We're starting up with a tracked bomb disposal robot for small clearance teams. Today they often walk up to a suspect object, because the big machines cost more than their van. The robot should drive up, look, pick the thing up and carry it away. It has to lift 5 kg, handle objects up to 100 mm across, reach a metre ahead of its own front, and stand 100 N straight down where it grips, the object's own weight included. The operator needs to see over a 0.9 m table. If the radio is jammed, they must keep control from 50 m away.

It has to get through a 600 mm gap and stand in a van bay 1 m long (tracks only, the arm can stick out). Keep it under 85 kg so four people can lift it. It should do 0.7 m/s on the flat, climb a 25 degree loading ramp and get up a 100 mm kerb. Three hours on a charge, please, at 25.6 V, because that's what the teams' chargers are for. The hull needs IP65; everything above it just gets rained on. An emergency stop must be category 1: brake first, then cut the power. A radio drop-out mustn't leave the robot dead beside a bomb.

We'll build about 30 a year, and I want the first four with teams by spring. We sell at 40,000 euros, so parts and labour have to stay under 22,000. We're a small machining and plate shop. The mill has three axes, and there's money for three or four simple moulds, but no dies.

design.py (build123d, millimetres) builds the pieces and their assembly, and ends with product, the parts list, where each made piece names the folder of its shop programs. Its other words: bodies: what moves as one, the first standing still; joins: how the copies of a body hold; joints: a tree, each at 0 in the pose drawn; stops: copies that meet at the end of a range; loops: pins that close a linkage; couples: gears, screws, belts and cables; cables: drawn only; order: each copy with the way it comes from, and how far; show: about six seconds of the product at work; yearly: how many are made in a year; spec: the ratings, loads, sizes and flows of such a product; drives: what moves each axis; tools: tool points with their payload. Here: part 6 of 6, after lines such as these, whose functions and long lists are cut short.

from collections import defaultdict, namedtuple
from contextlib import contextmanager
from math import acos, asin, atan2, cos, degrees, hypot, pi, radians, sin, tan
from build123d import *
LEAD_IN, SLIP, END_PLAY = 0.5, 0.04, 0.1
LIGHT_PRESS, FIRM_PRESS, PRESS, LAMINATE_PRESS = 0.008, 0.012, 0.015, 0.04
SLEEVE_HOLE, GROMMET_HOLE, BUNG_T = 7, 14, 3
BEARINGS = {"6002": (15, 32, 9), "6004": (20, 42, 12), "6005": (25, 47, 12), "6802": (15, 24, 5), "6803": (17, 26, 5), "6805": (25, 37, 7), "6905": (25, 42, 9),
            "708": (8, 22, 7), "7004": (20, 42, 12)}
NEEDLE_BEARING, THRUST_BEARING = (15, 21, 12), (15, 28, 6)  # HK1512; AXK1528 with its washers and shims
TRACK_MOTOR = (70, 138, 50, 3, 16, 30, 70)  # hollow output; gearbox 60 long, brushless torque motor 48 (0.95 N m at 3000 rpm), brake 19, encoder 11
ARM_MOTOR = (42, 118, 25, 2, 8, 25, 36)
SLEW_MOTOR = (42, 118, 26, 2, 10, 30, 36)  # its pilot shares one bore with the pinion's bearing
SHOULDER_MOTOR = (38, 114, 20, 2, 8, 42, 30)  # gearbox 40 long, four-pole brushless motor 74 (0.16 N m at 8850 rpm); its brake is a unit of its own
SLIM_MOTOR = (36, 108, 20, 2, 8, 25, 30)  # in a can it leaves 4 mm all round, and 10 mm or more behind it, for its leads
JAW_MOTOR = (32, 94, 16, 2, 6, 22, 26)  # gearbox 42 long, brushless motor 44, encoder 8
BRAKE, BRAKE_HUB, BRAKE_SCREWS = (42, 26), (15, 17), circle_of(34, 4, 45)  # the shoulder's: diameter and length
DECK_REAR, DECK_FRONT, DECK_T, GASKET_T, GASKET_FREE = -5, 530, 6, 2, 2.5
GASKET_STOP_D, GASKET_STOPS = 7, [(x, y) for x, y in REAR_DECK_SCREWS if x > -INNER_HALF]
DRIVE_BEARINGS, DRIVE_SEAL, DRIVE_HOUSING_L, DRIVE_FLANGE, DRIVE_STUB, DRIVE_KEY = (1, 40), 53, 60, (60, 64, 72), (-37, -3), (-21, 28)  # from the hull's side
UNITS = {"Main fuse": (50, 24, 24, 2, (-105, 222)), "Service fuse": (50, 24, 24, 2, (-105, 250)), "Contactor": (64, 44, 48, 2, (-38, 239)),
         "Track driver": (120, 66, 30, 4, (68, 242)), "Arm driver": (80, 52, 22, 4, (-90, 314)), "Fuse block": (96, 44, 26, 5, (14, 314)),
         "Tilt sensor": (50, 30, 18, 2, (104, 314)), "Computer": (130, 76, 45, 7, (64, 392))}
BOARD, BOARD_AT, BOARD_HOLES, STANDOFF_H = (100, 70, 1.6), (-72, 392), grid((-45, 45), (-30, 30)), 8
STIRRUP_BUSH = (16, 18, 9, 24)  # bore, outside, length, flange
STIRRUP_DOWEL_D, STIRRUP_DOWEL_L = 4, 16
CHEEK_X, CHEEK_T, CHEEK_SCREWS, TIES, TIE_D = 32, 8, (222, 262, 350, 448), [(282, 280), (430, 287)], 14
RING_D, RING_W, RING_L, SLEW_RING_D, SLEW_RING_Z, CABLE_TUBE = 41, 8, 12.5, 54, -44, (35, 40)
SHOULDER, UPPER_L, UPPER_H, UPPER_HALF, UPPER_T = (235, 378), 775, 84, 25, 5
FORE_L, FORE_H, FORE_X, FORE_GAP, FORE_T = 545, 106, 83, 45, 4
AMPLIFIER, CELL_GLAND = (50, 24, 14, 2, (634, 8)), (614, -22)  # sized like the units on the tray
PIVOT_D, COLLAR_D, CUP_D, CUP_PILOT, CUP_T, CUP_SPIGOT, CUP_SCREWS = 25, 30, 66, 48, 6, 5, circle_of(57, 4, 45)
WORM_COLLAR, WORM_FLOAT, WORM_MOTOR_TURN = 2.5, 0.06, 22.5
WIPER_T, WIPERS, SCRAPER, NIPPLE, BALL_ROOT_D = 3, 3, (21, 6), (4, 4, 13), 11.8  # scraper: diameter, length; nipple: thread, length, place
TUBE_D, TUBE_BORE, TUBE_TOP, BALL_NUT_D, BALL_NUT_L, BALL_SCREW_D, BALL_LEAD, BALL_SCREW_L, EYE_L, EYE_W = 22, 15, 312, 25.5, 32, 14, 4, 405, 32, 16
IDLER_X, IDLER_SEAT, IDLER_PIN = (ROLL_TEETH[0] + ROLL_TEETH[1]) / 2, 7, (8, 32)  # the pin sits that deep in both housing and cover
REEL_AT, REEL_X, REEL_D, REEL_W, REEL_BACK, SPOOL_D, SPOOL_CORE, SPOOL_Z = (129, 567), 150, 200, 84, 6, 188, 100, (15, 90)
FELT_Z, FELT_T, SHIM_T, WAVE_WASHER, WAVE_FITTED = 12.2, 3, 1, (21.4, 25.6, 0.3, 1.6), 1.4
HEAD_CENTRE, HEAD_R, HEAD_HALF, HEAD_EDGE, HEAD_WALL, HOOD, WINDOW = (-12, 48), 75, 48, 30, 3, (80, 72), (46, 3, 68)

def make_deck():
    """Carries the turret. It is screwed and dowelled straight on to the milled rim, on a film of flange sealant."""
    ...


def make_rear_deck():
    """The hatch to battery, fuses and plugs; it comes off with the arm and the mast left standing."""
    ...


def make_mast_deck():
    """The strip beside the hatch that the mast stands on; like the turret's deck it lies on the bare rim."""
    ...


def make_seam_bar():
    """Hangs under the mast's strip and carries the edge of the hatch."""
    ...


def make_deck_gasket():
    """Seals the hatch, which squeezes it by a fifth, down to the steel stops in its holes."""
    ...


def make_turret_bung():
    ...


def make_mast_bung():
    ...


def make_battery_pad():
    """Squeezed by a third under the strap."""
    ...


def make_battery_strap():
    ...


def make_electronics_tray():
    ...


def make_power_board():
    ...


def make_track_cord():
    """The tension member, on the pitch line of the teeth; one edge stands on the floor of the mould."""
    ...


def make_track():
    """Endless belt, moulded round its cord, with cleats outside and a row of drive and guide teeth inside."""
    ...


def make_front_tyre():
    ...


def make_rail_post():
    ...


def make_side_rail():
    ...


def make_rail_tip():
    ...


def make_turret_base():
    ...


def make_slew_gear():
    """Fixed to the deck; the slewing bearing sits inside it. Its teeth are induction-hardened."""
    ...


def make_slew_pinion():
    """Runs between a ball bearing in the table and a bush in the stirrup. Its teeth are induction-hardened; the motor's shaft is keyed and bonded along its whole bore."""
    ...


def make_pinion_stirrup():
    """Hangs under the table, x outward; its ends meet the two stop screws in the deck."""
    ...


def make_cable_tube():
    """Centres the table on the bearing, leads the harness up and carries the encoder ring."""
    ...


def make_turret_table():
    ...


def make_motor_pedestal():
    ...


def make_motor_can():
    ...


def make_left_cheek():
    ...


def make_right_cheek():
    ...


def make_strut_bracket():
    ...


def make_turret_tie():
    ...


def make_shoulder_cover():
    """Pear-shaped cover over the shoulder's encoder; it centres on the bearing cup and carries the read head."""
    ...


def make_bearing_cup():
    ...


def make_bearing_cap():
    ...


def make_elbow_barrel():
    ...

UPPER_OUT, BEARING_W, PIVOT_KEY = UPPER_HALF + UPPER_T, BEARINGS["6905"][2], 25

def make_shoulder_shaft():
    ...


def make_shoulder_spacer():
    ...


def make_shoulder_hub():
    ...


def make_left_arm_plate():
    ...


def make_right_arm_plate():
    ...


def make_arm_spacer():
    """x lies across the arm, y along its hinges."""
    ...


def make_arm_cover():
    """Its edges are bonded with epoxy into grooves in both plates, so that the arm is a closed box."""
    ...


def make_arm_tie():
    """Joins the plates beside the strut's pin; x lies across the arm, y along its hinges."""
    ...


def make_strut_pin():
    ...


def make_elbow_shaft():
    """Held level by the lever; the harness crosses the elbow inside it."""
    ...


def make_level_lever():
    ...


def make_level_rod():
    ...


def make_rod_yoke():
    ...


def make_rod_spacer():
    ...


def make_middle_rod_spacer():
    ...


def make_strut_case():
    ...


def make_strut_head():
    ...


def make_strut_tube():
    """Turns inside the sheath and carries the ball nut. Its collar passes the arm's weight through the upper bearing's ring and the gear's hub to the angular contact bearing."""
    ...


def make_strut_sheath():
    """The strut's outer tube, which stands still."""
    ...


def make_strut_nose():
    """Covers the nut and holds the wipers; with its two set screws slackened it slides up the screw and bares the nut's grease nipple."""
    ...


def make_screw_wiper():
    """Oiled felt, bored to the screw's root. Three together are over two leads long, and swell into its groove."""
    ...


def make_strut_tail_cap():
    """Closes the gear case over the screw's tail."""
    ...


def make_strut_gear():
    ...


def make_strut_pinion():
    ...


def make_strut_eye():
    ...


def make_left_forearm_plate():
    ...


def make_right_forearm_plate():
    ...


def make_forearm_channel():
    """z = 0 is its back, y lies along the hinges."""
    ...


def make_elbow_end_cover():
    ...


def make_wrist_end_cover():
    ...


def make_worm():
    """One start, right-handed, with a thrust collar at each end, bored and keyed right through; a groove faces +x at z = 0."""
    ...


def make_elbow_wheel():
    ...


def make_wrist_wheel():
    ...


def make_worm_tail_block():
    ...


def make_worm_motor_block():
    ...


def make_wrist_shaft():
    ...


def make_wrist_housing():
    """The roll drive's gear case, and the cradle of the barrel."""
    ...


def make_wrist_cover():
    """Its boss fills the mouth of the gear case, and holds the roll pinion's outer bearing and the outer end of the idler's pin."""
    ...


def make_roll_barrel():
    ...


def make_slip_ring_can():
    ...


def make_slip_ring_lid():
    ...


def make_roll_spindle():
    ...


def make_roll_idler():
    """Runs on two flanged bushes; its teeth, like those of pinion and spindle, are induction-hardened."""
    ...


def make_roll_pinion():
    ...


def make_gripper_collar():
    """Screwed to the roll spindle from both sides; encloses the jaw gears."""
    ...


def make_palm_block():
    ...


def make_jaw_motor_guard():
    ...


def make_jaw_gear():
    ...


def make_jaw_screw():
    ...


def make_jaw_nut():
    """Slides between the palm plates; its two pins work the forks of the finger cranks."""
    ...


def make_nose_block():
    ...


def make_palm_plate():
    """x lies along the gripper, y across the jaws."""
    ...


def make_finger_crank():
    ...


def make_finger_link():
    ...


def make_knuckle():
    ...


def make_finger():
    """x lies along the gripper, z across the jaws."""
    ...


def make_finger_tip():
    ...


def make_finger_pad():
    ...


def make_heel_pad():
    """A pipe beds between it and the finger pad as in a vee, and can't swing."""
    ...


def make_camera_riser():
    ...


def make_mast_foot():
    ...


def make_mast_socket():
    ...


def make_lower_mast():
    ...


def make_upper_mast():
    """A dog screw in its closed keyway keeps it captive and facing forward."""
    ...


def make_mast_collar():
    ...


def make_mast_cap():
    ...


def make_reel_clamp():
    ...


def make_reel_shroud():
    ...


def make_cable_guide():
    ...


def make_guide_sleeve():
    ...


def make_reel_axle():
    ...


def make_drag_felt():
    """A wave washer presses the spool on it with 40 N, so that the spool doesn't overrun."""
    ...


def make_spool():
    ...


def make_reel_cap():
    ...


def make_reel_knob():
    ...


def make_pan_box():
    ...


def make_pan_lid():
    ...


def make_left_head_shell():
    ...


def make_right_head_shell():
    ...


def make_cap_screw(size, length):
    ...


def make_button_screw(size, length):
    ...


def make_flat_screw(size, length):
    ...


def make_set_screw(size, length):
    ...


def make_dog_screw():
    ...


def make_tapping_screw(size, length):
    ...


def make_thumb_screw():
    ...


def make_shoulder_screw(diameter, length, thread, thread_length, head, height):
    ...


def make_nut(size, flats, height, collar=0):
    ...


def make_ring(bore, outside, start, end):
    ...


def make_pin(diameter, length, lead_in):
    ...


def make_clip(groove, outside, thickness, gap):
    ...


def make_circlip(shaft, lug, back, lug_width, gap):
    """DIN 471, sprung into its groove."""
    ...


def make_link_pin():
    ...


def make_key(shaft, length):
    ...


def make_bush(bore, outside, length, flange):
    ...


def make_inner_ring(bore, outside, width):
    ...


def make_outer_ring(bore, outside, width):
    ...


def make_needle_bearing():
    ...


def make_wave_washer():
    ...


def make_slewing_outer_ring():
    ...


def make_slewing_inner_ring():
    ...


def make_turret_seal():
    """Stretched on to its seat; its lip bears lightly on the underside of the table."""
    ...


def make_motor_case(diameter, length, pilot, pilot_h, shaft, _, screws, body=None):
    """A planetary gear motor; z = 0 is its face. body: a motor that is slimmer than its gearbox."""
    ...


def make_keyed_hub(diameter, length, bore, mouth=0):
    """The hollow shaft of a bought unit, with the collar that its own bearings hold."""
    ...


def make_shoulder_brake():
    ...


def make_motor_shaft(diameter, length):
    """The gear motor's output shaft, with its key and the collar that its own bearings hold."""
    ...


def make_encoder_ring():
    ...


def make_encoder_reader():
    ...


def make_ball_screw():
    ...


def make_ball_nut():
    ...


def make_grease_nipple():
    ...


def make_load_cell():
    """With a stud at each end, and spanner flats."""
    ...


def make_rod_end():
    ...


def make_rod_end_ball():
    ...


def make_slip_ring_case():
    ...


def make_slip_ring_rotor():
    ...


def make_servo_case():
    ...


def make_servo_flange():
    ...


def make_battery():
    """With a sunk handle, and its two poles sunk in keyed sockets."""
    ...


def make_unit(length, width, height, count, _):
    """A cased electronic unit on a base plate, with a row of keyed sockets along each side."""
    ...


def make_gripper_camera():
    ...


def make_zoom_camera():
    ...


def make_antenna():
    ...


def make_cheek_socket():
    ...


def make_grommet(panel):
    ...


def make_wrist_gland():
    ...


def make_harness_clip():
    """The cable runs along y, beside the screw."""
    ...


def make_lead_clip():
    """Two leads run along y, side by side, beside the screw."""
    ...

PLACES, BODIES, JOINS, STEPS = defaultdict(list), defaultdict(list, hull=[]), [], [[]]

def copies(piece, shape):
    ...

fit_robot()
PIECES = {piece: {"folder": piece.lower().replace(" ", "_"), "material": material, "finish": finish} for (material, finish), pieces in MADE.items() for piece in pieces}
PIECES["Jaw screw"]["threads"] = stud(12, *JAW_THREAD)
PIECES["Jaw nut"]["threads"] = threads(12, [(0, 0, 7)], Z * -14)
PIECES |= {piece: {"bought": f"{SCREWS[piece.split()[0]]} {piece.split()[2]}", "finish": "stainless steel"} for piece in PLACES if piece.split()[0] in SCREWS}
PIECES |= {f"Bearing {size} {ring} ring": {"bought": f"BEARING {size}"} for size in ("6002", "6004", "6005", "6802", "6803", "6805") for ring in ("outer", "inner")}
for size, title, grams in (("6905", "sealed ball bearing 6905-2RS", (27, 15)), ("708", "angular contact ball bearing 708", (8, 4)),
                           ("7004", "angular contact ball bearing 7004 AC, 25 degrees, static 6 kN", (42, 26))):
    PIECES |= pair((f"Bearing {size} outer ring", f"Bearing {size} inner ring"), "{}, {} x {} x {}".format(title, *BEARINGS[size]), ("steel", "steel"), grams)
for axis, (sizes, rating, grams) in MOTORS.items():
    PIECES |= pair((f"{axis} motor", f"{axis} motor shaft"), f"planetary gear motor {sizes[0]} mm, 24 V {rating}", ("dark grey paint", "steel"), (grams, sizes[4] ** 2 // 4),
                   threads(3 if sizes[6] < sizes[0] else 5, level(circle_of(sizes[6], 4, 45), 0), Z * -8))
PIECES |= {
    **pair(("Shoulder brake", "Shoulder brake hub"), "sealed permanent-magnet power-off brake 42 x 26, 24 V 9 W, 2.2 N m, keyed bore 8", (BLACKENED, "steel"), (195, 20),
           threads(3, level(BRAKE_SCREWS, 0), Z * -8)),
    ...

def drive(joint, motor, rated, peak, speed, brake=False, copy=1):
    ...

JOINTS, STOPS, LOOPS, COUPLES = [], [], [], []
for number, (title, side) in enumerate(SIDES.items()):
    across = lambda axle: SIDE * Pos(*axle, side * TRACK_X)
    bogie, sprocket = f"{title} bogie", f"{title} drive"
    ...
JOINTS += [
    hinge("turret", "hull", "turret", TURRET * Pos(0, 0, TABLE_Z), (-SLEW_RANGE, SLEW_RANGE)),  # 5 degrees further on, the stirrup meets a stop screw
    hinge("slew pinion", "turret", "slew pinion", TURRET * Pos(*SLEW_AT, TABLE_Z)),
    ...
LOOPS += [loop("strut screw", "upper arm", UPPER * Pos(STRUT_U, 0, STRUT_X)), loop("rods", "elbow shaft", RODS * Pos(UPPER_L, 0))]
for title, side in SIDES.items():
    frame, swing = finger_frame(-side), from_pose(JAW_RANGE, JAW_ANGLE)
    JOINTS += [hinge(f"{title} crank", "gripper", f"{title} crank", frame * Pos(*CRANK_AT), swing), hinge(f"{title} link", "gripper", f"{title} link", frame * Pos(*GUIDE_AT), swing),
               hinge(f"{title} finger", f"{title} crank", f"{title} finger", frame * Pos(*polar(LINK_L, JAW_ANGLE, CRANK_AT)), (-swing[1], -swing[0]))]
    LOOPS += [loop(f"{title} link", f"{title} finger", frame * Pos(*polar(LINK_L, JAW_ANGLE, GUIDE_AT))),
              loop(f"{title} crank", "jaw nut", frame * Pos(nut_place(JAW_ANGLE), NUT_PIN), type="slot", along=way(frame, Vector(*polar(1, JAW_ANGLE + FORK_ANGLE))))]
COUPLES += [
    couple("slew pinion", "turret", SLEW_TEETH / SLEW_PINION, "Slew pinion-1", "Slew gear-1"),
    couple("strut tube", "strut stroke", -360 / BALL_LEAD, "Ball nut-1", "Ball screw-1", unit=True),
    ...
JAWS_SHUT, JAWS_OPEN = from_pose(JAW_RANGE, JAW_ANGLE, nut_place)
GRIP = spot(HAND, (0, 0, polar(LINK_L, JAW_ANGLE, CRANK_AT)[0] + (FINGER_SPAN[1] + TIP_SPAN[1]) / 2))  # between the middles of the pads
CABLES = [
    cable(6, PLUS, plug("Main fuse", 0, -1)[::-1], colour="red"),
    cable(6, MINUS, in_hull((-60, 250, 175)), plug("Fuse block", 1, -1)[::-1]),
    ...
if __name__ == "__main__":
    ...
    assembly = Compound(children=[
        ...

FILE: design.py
        *copies("Button screw M3x10", make_button_screw(3, 10)),  # Button screw M3x10
        *copies("Front tyre", make_front_tyre()),  # Front tyre
        *copies("Track cord", make_track_cord()),  # Track cord
        *copies("Track", make_track()),  # Track
        *copies("Rail post", make_rail_post()),  # Rail post
        *copies("Key 5x5x28", make_key(TRACK_MOTOR[4], DRIVE_KEY[1])),  # Key 5x5x28
        *copies("Side rail", make_side_rail()),  # Side rail
        *copies("Cap screw M8x110", make_cap_screw(8, 110)),  # Cap screw M8x110
        *copies("Rail tip", make_rail_tip()),  # Rail tip
        *copies("Cap screw M4x20", make_cap_screw(4, 20)),  # Cap screw M4x20
        *copies("Tray stud", make_shoulder_screw(5, 3.5, 4, 7, 9, 4)),  # Tray stud
        *copies("Electronics tray", make_electronics_tray()),  # Electronics tray
        *copies("Main fuse", make_unit(*UNITS["Main fuse"])),  # Main fuse
        *copies("Cap screw M3x6", make_cap_screw(3, 6)),  # Cap screw M3x6
        *copies("Service fuse", make_unit(*UNITS["Service fuse"])),  # Service fuse
        *copies("Contactor", make_unit(*UNITS["Contactor"])),  # Contactor
        *copies("Track driver", make_unit(*UNITS["Track driver"])),  # Track driver
        *copies("Arm driver", make_unit(*UNITS["Arm driver"])),  # Arm driver
        *copies("Fuse block", make_unit(*UNITS["Fuse block"])),  # Fuse block
        *copies("Tilt sensor", make_unit(*UNITS["Tilt sensor"])),  # Tilt sensor
        *copies("Computer", make_unit(*UNITS["Computer"])),  # Computer
        *copies("Board spacer", make_ring(3.2, 6, 0, STANDOFF_H)),  # Board spacer
        *copies("Power board", make_power_board()),  # Power board
        *copies("Cap screw M3x12", make_cap_screw(3, 12)),  # Cap screw M3x12
        *copies("Cap screw M4x10", make_cap_screw(4, 10)),  # Cap screw M4x10
        *copies("Seam bar", make_seam_bar()),  # Seam bar
        *copies("Deck dowel", make_pin(4, 16, 0.4)),  # Deck dowel
        *copies("Gasket stop", make_ring(4.3, GASKET_STOP_D, 0, GASKET_T)),  # Gasket stop
        *copies("Deck gasket", make_deck_gasket()),  # Deck gasket
        *copies("Mast deck", make_mast_deck()),  # Mast deck
        *copies("Button screw M4x16", make_button_screw(4, 16)),  # Button screw M4x16
        *copies("Mast bung", make_mast_bung()),  # Mast bung
        *copies("Deck", make_deck()),  # Deck
        *copies("Slew gear", make_slew_gear()),  # Slew gear
        *copies("Cap screw M6x16", make_cap_screw(6, 16)),  # Cap screw M6x16
        *copies("Cap screw M6x10", make_cap_screw(6, 10)),  # Cap screw M6x10
        *copies("Turret base", make_turret_base()),  # Turret base
        *copies("Cap screw M4x16", make_cap_screw(4, 16)),  # Cap screw M4x16
        *copies("Encoder reader", make_encoder_reader()),  # Encoder reader
        *copies("Cap screw M3x10", make_cap_screw(3, 10)),  # Cap screw M3x10
        *copies("Slewing outer ring", make_slewing_outer_ring()),  # Slewing outer ring
        *copies("Slewing inner ring", make_slewing_inner_ring()),  # Slewing inner ring
        *copies("Cap screw M5x16", make_cap_screw(5, 16)),  # Cap screw M5x16
        *copies("Turret seal", make_turret_seal()),  # Turret seal
        *copies("Cable tube", make_cable_tube()),  # Cable tube
        *copies("Turret bung", make_turret_bung()),  # Turret bung
        *copies("Slew encoder ring", make_ring(CABLE_TUBE[1], SLEW_RING_D, 0, RING_W)),  # Slew encoder ring
        *copies("Turret table", make_turret_table()),  # Turret table
        *copies("Slew motor", make_motor_case(*SLEW_MOTOR, body=SLIM_MOTOR[0])),  # Slew motor
        *copies("Slew motor shaft", make_motor_shaft(*SLEW_MOTOR[4:6])),  # Slew motor shaft
        *copies("Flat screw M3x14", make_flat_screw(3, 14)),  # Flat screw M3x14
        *copies("Motor pedestal", make_motor_pedestal()),  # Motor pedestal
        *copies("Sleeve grommet 2.5", make_ring(2.7, SLEEVE_HOLE + 0.4, -UPPER_T - 1, 1)),  # Sleeve grommet 2.5
        *copies("Sleeve grommet 5", make_ring(5.2, SLEEVE_HOLE + 0.4, -3, 0)),  # Sleeve grommet 5
        *copies("Motor can", make_motor_can()),  # Motor can
        *copies("Slew pinion", make_slew_pinion()),  # Slew pinion
        *copies("Bearing 6802 outer ring", make_outer_ring(*BEARINGS["6802"])),  # Bearing 6802 outer ring
        *copies("Bearing 6802 inner ring", make_inner_ring(*BEARINGS["6802"])),  # Bearing 6802 inner ring
        *copies("Pinion stirrup", make_pinion_stirrup()),  # Pinion stirrup
        *copies("Bearing 6803 outer ring", make_outer_ring(*BEARINGS["6803"])),  # Bearing 6803 outer ring
        *copies("Bearing 6803 inner ring", make_inner_ring(*BEARINGS["6803"])),  # Bearing 6803 inner ring
        *copies("Bush 16", make_bush(*STIRRUP_BUSH)),  # Bush 16
        *copies("Stirrup dowel", make_pin(STIRRUP_DOWEL_D, STIRRUP_DOWEL_L, 0.4)),  # Stirrup dowel
        *copies("Left cheek", make_left_cheek()),  # Left cheek
        *copies("Grommet 8", make_grommet(CHEEK_T)),  # Grommet 8
        *copies("Right cheek", make_right_cheek()),  # Right cheek
        *copies("Bush 10", make_bush(10, 12, 7, 18)),  # Bush 10
        *copies("Strut bracket", make_strut_bracket()),  # Strut bracket
        *copies("Flat screw M5x20", make_flat_screw(5, 20)),  # Flat screw M5x20
        *copies("Tool socket", make_cheek_socket()),  # Tool socket
        *copies("Button screw M3x8", make_button_screw(3, 8)),  # Button screw M3x8
        *copies("Cap screw M5x20", make_cap_screw(5, 20)),  # Cap screw M5x20
        *copies("Turret tie", make_turret_tie()),  # Turret tie
        *copies("Button screw M8x80", make_button_screw(8, 80)),  # Button screw M8x80
        *copies("Right arm plate", make_right_arm_plate()),  # Right arm plate
        *copies("Elbow barrel", make_elbow_barrel()),  # Elbow barrel
        *copies("Button screw M4x12", make_button_screw(4, 12)),  # Button screw M4x12
        *copies("Bearing 6905 outer ring", make_outer_ring(*BEARINGS["6905"])),  # Bearing 6905 outer ring
        *copies("Bearing 6905 inner ring", make_inner_ring(*BEARINGS["6905"])),  # Bearing 6905 inner ring
        *copies("Shoulder hub", make_shoulder_hub()),  # Shoulder hub
        *copies("Arm spacer", make_arm_spacer()),  # Arm spacer
        *copies("Arm tie", make_arm_tie()),  # Arm tie
        *copies("Arm cover", make_arm_cover()),  # Arm cover
        *copies("Left arm plate", make_left_arm_plate()),  # Left arm plate
        *copies("Grommet 5", make_grommet(UPPER_T)),  # Grommet 5
        *copies("Harness clip", make_harness_clip()),  # Harness clip
        *copies("Flat screw M5x16", make_flat_screw(5, 16)),  # Flat screw M5x16
        *copies("Button screw M5x16", make_button_screw(5, 16)),  # Button screw M5x16
        *copies("Shoulder shaft", make_shoulder_shaft()),  # Shoulder shaft
        *copies("Key 8x7x25", make_key(PIVOT_D, PIVOT_KEY)),  # Key 8x7x25
        *copies("Shoulder spacer", make_shoulder_spacer()),  # Shoulder spacer
        *copies("Bearing cap", make_bearing_cap()),  # Bearing cap
        *copies("Button screw M4x10", make_button_screw(4, 10)),  # Button screw M4x10
        *copies("Bearing cup", make_bearing_cup()),  # Bearing cup
        *copies("Encoder ring", make_encoder_ring()),  # Encoder ring
        *copies("Shoulder cover", make_shoulder_cover()),  # Shoulder cover
        *copies("Cap screw M4x30", make_cap_screw(4, 30)),  # Cap screw M4x30
        *copies("Strut head", make_strut_head()),  # Strut head
        *copies("Shoulder motor", make_motor_case(*SHOULDER_MOTOR)),  # Shoulder motor
        *copies("Shoulder motor shaft", make_motor_shaft(*SHOULDER_MOTOR[4:6])),  # Shoulder motor shaft
        *copies("Flat screw M3x10", make_flat_screw(3, 10)),  # Flat screw M3x10
        *copies("Bearing 6004 outer ring", make_outer_ring(*BEARINGS["6004"])),  # Bearing 6004 outer ring
        *copies("Bearing 6004 inner ring", make_inner_ring(*BEARINGS["6004"])),  # Bearing 6004 inner ring
        *copies("Strut tube", make_strut_tube()),  # Strut tube
        *copies("Key 3x3x10", make_key(20, 10)),  # Key 3x3x10
        *copies("Strut gear", make_strut_gear()),  # Strut gear
        *copies("Strut pinion", make_strut_pinion()),  # Strut pinion
        *copies("Circlip 20", make_circlip(20, 4, 2.6, 4, 3.6)),  # Circlip 20
        *copies("Strut case", make_strut_case()),  # Strut case
        *copies("Strut tail cap", make_strut_tail_cap()),  # Strut tail cap
        *copies("Strut sheath", make_strut_sheath()),  # Strut sheath
        *copies("Cap screw M4x45", make_cap_screw(4, 45)),  # Cap screw M4x45
        *copies("Ball nut", make_ball_nut()),  # Ball nut
        *copies("Ball screw", make_ball_screw()),  # Ball screw
        *copies("Strut nose", make_strut_nose()),  # Strut nose
        *copies("Screw wiper", make_screw_wiper()),  # Screw wiper
        *copies("Strut eye", make_strut_eye()),  # Strut eye
        *copies("Bearing 7004 outer ring", make_outer_ring(*BEARINGS["7004"])),  # Bearing 7004 outer ring
        *copies("Bearing 7004 inner ring", make_inner_ring(*BEARINGS["7004"])),  # Bearing 7004 inner ring
        *copies("Shoulder brake", make_shoulder_brake()),  # Shoulder brake
        *copies("Shoulder brake hub", make_keyed_hub(*BRAKE_HUB, SHOULDER_MOTOR[4])),  # Shoulder brake hub
        *copies("Thread scraper", make_ring(BALL_SCREW_D + SLIP, SCRAPER[0] + LAMINATE_PRESS, -SCRAPER[1], 0)),  # Thread scraper
        *copies("Grease nipple", make_grease_nipple()),  # Grease nipple
        *copies("Set screw M3x3", make_set_screw(3, 3)),  # Set screw M3x3
        *copies("Load cell", make_load_cell()),  # Load cell
        *copies("Load amplifier", make_unit(*AMPLIFIER)),  # Load amplifier
        *copies("Trunnion screw", make_shoulder_screw(10, 10, 8, 13, 16, 7)),  # Trunnion screw
        *copies("Strut pin", make_strut_pin()),  # Strut pin
        *copies("Large washer", make_ring(6.4, 18, 0, 1.6)),  # Large washer
        *copies("Button screw M6x16", make_button_screw(6, 16)),  # Button screw M6x16
        *copies("Level lever", make_level_lever()),  # Level lever
        *copies("Bush 8", make_bush(8, 10, 7.5, 15)),  # Bush 8
        *copies("Left forearm plate", make_left_forearm_plate()),  # Left forearm plate
        *copies("Grommet 4", make_grommet(FORE_T)),  # Grommet 4
        *copies("Elbow shaft", make_elbow_shaft()),  # Elbow shaft
        *copies("Elbow wheel", make_elbow_wheel()),  # Elbow wheel
        *copies("Wrist shaft", make_wrist_shaft()),  # Wrist shaft
        *copies("Wrist wheel", make_wrist_wheel()),  # Wrist wheel
        *copies("Worm motor block", make_worm_motor_block()),  # Worm motor block
        *copies("Needle bearing", make_needle_bearing()),  # Needle bearing
        *copies("Elbow motor", make_motor_case(*ARM_MOTOR)),  # Elbow motor
        *copies("Elbow motor shaft", make_motor_shaft(*ARM_MOTOR[4:6])),  # Elbow motor shaft
        *copies("Flat screw M3x20", make_flat_screw(3, 20)),  # Flat screw M3x20
        *copies("Thrust bearing", make_ring(THRUST_BEARING[0] + 0.1, THRUST_BEARING[1], 1 - THRUST_BEARING[2], 0)),  # Thrust bearing
        *copies("Thrust bearing washer", make_ring(*THRUST_BEARING[:2], -THRUST_BEARING[2] - WORM_FLOAT / 2, 1 - THRUST_BEARING[2] - WORM_FLOAT / 2)),  # Thrust bearing washer
        *copies("Worm", make_worm()),  # Worm
        *copies("Worm tail block", make_worm_tail_block()),  # Worm tail block
        *copies("Wrist motor", make_motor_case(*ARM_MOTOR)),  # Wrist motor
        *copies("Wrist motor shaft", make_motor_shaft(*ARM_MOTOR[4:6])),  # Wrist motor shaft
        *copies("Forearm channel", make_forearm_channel()),  # Forearm channel
        *copies("Elbow end cover", make_elbow_end_cover()),  # Elbow end cover
        *copies("Wrist end cover", make_wrist_end_cover()),  # Wrist end cover
        *copies("Block dowel", make_pin(6, 10, 0.5)),  # Block dowel
        *copies("Button screw M5x10", make_button_screw(5, 10)),  # Button screw M5x10
        *copies("Tapping screw 2.9x13", make_tapping_screw(2.9, 13)),  # Tapping screw 2.9x13
        *copies("Right forearm plate", make_right_forearm_plate()),  # Right forearm plate
        *copies("Lever pin", make_pin(8 + 2 * PRESS, 40, 0.8)),  # Lever pin
        *copies("Rod yoke", make_rod_yoke()),  # Rod yoke
        *copies("Lead clip", make_lead_clip()),  # Lead clip
        *copies("Button screw M4x6", make_button_screw(4, 6)),  # Button screw M4x6
        *copies("Level rod", make_level_rod()),  # Level rod
        *copies("Rod end", make_rod_end()),  # Rod end
        *copies("Rod end ball", make_rod_end_ball()),  # Rod end ball
        *copies("Rod spacer", make_rod_spacer()),  # Rod spacer
        *copies("Middle rod spacer", make_middle_rod_spacer()),  # Middle rod spacer
        *copies("Ear screw", make_shoulder_screw(8, 80, 6, 11, 13, 5.5)),  # Ear screw
        *copies("Lock nut M6", make_nut(6, 10, 5.2, 1.8)),  # Lock nut M6
        *copies("Yoke screw", make_shoulder_screw(8, 45, 6, 11, 13, 5.5)),  # Yoke screw
        *copies("Wrist housing", make_wrist_housing()),  # Wrist housing
        *copies("Roll motor", make_motor_case(*SLIM_MOTOR)),  # Roll motor
        *copies("Roll motor shaft", make_motor_shaft(*SLIM_MOTOR[4:6])),  # Roll motor shaft
        *copies("Flat screw M3x12", make_flat_screw(3, 12)),  # Flat screw M3x12
        *copies("Roll spindle", make_roll_spindle()),  # Roll spindle
        *copies("Bearing 6805 outer ring", make_outer_ring(*BEARINGS["6805"])),  # Bearing 6805 outer ring
        *copies("Bearing 6805 inner ring", make_inner_ring(*BEARINGS["6805"])),  # Bearing 6805 inner ring
        *copies("Roll barrel", make_roll_barrel()),  # Roll barrel
        *copies("Slip ring case", make_slip_ring_case()),  # Slip ring case
        *copies("Slip ring rotor", make_slip_ring_rotor()),  # Slip ring rotor
        *copies("Slip ring can", make_slip_ring_can()),  # Slip ring can
        *copies("Set screw M4x12", make_set_screw(4, 12)),  # Set screw M4x12
        *copies("Cap screw M3x16", make_cap_screw(3, 16)),  # Cap screw M3x16
        *copies("Slip ring lid", make_slip_ring_lid()),  # Slip ring lid
        *copies("Button screw M3x12", make_button_screw(3, 12)),  # Button screw M3x12
        *copies("Wrist gland", make_wrist_gland()),  # Wrist gland
        *copies("Roll idler", make_roll_idler()),  # Roll idler
        *copies("Idler pin", make_pin(IDLER_PIN[0] + PRESS, IDLER_PIN[1], LEAD_IN)),  # Idler pin
        *copies("Roll pinion", make_roll_pinion()),  # Roll pinion
        *copies("Wrist cover", make_wrist_cover()),  # Wrist cover
        *copies("Palm block", make_palm_block()),  # Palm block
        *copies("Jaw screw", make_jaw_screw()),  # Jaw screw
        *copies("Jaw nut", make_jaw_nut()),  # Jaw nut
        *copies("Fork pin", make_pin(5, 24, 0.5)),  # Fork pin
        *copies("Bearing 708 outer ring", make_outer_ring(*BEARINGS["708"])),  # Bearing 708 outer ring
        *copies("Bearing 708 inner ring", make_inner_ring(*BEARINGS["708"])),  # Bearing 708 inner ring
        *copies("Nose block", make_nose_block()),  # Nose block
        *copies("Key 2x2x6", make_key(6, 6)),  # Key 2x2x6
        *copies("Jaw gear", make_jaw_gear()),  # Jaw gear
        *copies("Finger crank", make_finger_crank()),  # Finger crank
        *copies("Finger link", make_finger_link()),  # Finger link
        *copies("Palm plate", make_palm_plate()),  # Palm plate
        *copies("Camera riser", make_camera_riser()),  # Camera riser
        *copies("Gripper camera", make_gripper_camera()),  # Gripper camera
        *copies("Flat screw M4x25", make_flat_screw(4, 25)),  # Flat screw M4x25
        *copies("Button screw M5x12", make_button_screw(5, 12)),  # Button screw M5x12
        *copies("Knuckle", make_knuckle()),  # Knuckle
        *copies("Finger", make_finger()),  # Finger
        *copies("Finger tip", make_finger_tip()),  # Finger tip
        *copies("Button screw M4x14", make_button_screw(4, 14)),  # Button screw M4x14
        *copies("Heel pad", make_heel_pad()),  # Heel pad
        *copies("Finger pad", make_finger_pad()),  # Finger pad
        *copies("Link pin", make_link_pin()),  # Link pin
        *copies("E-clip", make_clip(5, 11, 0.7, 4.2)),  # E-clip
        *copies("Jaw motor guard", make_jaw_motor_guard()),  # Jaw motor guard
        *copies("Jaw motor", make_motor_case(*JAW_MOTOR)),  # Jaw motor
        *copies("Jaw motor shaft", make_motor_shaft(*JAW_MOTOR[4:6])),  # Jaw motor shaft
        *copies("Flat screw M3x16", make_flat_screw(3, 16)),  # Flat screw M3x16
        *copies("Gripper collar", make_gripper_collar()),  # Gripper collar
        *copies("Sleeve grommet 3", make_ring(3.8, 5, -5, 0)),  # Sleeve grommet 3
        *copies("Cap screw M4x25", make_cap_screw(4, 25)),  # Cap screw M4x25
        *copies("Mast foot", make_mast_foot()),  # Mast foot
        *copies("Mast socket", make_mast_socket()),  # Mast socket
        *copies("Flat screw M5x35", make_flat_screw(5, 35)),  # Flat screw M5x35
        *copies("Cap screw M5x40", make_cap_screw(5, 40)),  # Cap screw M5x40
        *copies("Cap screw M4x40", make_cap_screw(4, 40)),  # Cap screw M4x40
        *copies("Lower mast", make_lower_mast()),  # Lower mast
        *copies("Set screw M6x10", make_set_screw(6, 10)),  # Set screw M6x10
        *copies("Reel shroud", make_reel_shroud()),  # Reel shroud
        *copies("Cable guide", make_cable_guide()),  # Cable guide
        *copies("Guide sleeve", make_guide_sleeve()),  # Guide sleeve
        *copies("Reel axle", make_reel_axle()),  # Reel axle
        *copies("Reel clamp", make_reel_clamp()),  # Reel clamp
        *copies("Drag felt", make_drag_felt()),  # Drag felt
        *copies("Spool", make_spool()),  # Spool
        *copies("Reel knob", make_reel_knob()),  # Reel knob
        *copies("Flat screw M4x12", make_flat_screw(4, 12)),  # Flat screw M4x12
        *copies("Control cable", make_ring(SPOOL_CORE, SPOOL_D - 14, SPOOL_Z[0] + 3, SPOOL_Z[1] - 8)),  # Control cable
        *copies("Shim ring", make_ring(20.1, 28, 0, SHIM_T)),  # Shim ring
        *copies("Wave washer", make_wave_washer()),  # Wave washer
        *copies("Reel cap", make_reel_cap()),  # Reel cap
        *copies("Thumb screw", make_thumb_screw()),  # Thumb screw
        *copies("Mast collar", make_mast_collar()),  # Mast collar
        *copies("Set screw M6x6", make_set_screw(6, 6)),  # Set screw M6x6
        *copies("Upper mast", make_upper_mast()),  # Upper mast
        *copies("Dog screw", make_dog_screw()),  # Dog screw
        *copies("Mast cap", make_mast_cap()),  # Mast cap
        *copies("Servo case", make_servo_case()),  # Servo case
        *copies("Servo flange", make_servo_flange()),  # Servo flange
        *copies("Pan box", make_pan_box()),  # Pan box
        *copies("Cap screw M3x8", make_cap_screw(3, 8)),  # Cap screw M3x8
        *copies("Pan lid", make_pan_lid()),  # Pan lid
        *copies("Left head shell", make_left_head_shell()),  # Left head shell
        *copies("Zoom camera", make_zoom_camera()),  # Zoom camera
        *copies("Window", make_pin(*WINDOW[:2], 0)),  # Window
        *copies("Right head shell", make_right_head_shell()),  # Right head shell
        *copies("Battery", make_battery()),  # Battery
        *copies("Battery strap", make_battery_strap()),  # Battery strap
        *copies("Battery pad", make_battery_pad()),  # Battery pad
        *copies("Rear deck", make_rear_deck()),  # Rear deck
        *copies("Antenna", make_antenna()),  # Antenna
    ])

product = {
    "name": "Tracked bomb disposal robot",
    "yearly": 30,
    "pieces": PIECES,
    "bodies": dict(BODIES),
    "joins": JOINS,
    "joints": JOINTS,
    "stops": STOPS,
    "loops": LOOPS,
    "couples": COUPLES,
    "drives": [drive("left track", "Track", 28, 55, 528, brake=True), drive("right track", "Track", 28, 55, 528, brake=True, copy=2),
               drive("turret", "Slew", 60, 90, 20, brake=True), drive("shoulder", "Shoulder", 195, 290, 10, brake=True), drive("elbow", "Elbow", 95, 140, 15, brake=True),
               drive("wrist pitch", "Wrist", 48, 70, 20, brake=True), drive("wrist roll", "Roll", 10, 15, 60, brake=True),
               drive("jaws", "Jaw", 2450, 3000, 2.5),  # at the nut; at the fingers 20 mm a second and 300 N, less the friction of their pins
               drive("camera pan", "Servo", 1, 1.5, 45), drive("camera tilt", "Servo", 1, 1.5, 30, copy=2)],
    # The drives hold 5 kg everywhere and 10 kg folded, but as on a crane the hull's footing sets a load chart. Load cells in the strut and in both level rods measure the arm's moment, also
    # while the brakes are set. From them, the joint encoders and the tilt sensor the computer works out the centre of mass, and stops any move that would leave less than 3 degrees to tipping.
    # It allows the tracks 0.1 m/s for each degree that is left, so that a stop, which is ramped over 1 s, uses under two thirds of the margin.
    # On level ground, from the turret's axis, that is: 1 kg at full reach all round, 3 kg to 0.95 m ahead; 5 kg to 0.7 m ahead in any pose (1.05 m as posed) and to 1.1 m on either side.
    "tools": [{"on": "Palm block-1", "at": GRIP, "payload_kg": 5}],
    "cables": CABLES,
    "order": STEPS[0],
    "show": [{"move": {"left track": -180, "right track": -180, "camera pan": 20, "jaws": JAWS_OPEN}, "seconds": 1.5},
             {"move": {"shoulder": -7, "elbow": -6, "wrist pitch": -26, "camera tilt": -12, "camera pan": 5}, "seconds": 1.5},
             {"move": {"jaws": JAWS_SHUT / 1.5}, "seconds": 0.8},
             {"move": {"shoulder": 20, "elbow": 40, "wrist pitch": -30, "wrist roll": 90, "camera tilt": 20}, "seconds": 1.5},
             {"move": {"turret": 40, "camera pan": 40, "left track": 0, "right track": 0}, "seconds": 1.5}],
    "spec": {"grams": 65000,
             "ip": 65,  # the hull's; arm, reel and camera head only shed rain
             "volts": 25.6, "run_hours": 3, "loads": [{"on": "Palm block-1", "newtons": 100, "way": [0, 0, -1], "at": GRIP}]},
}
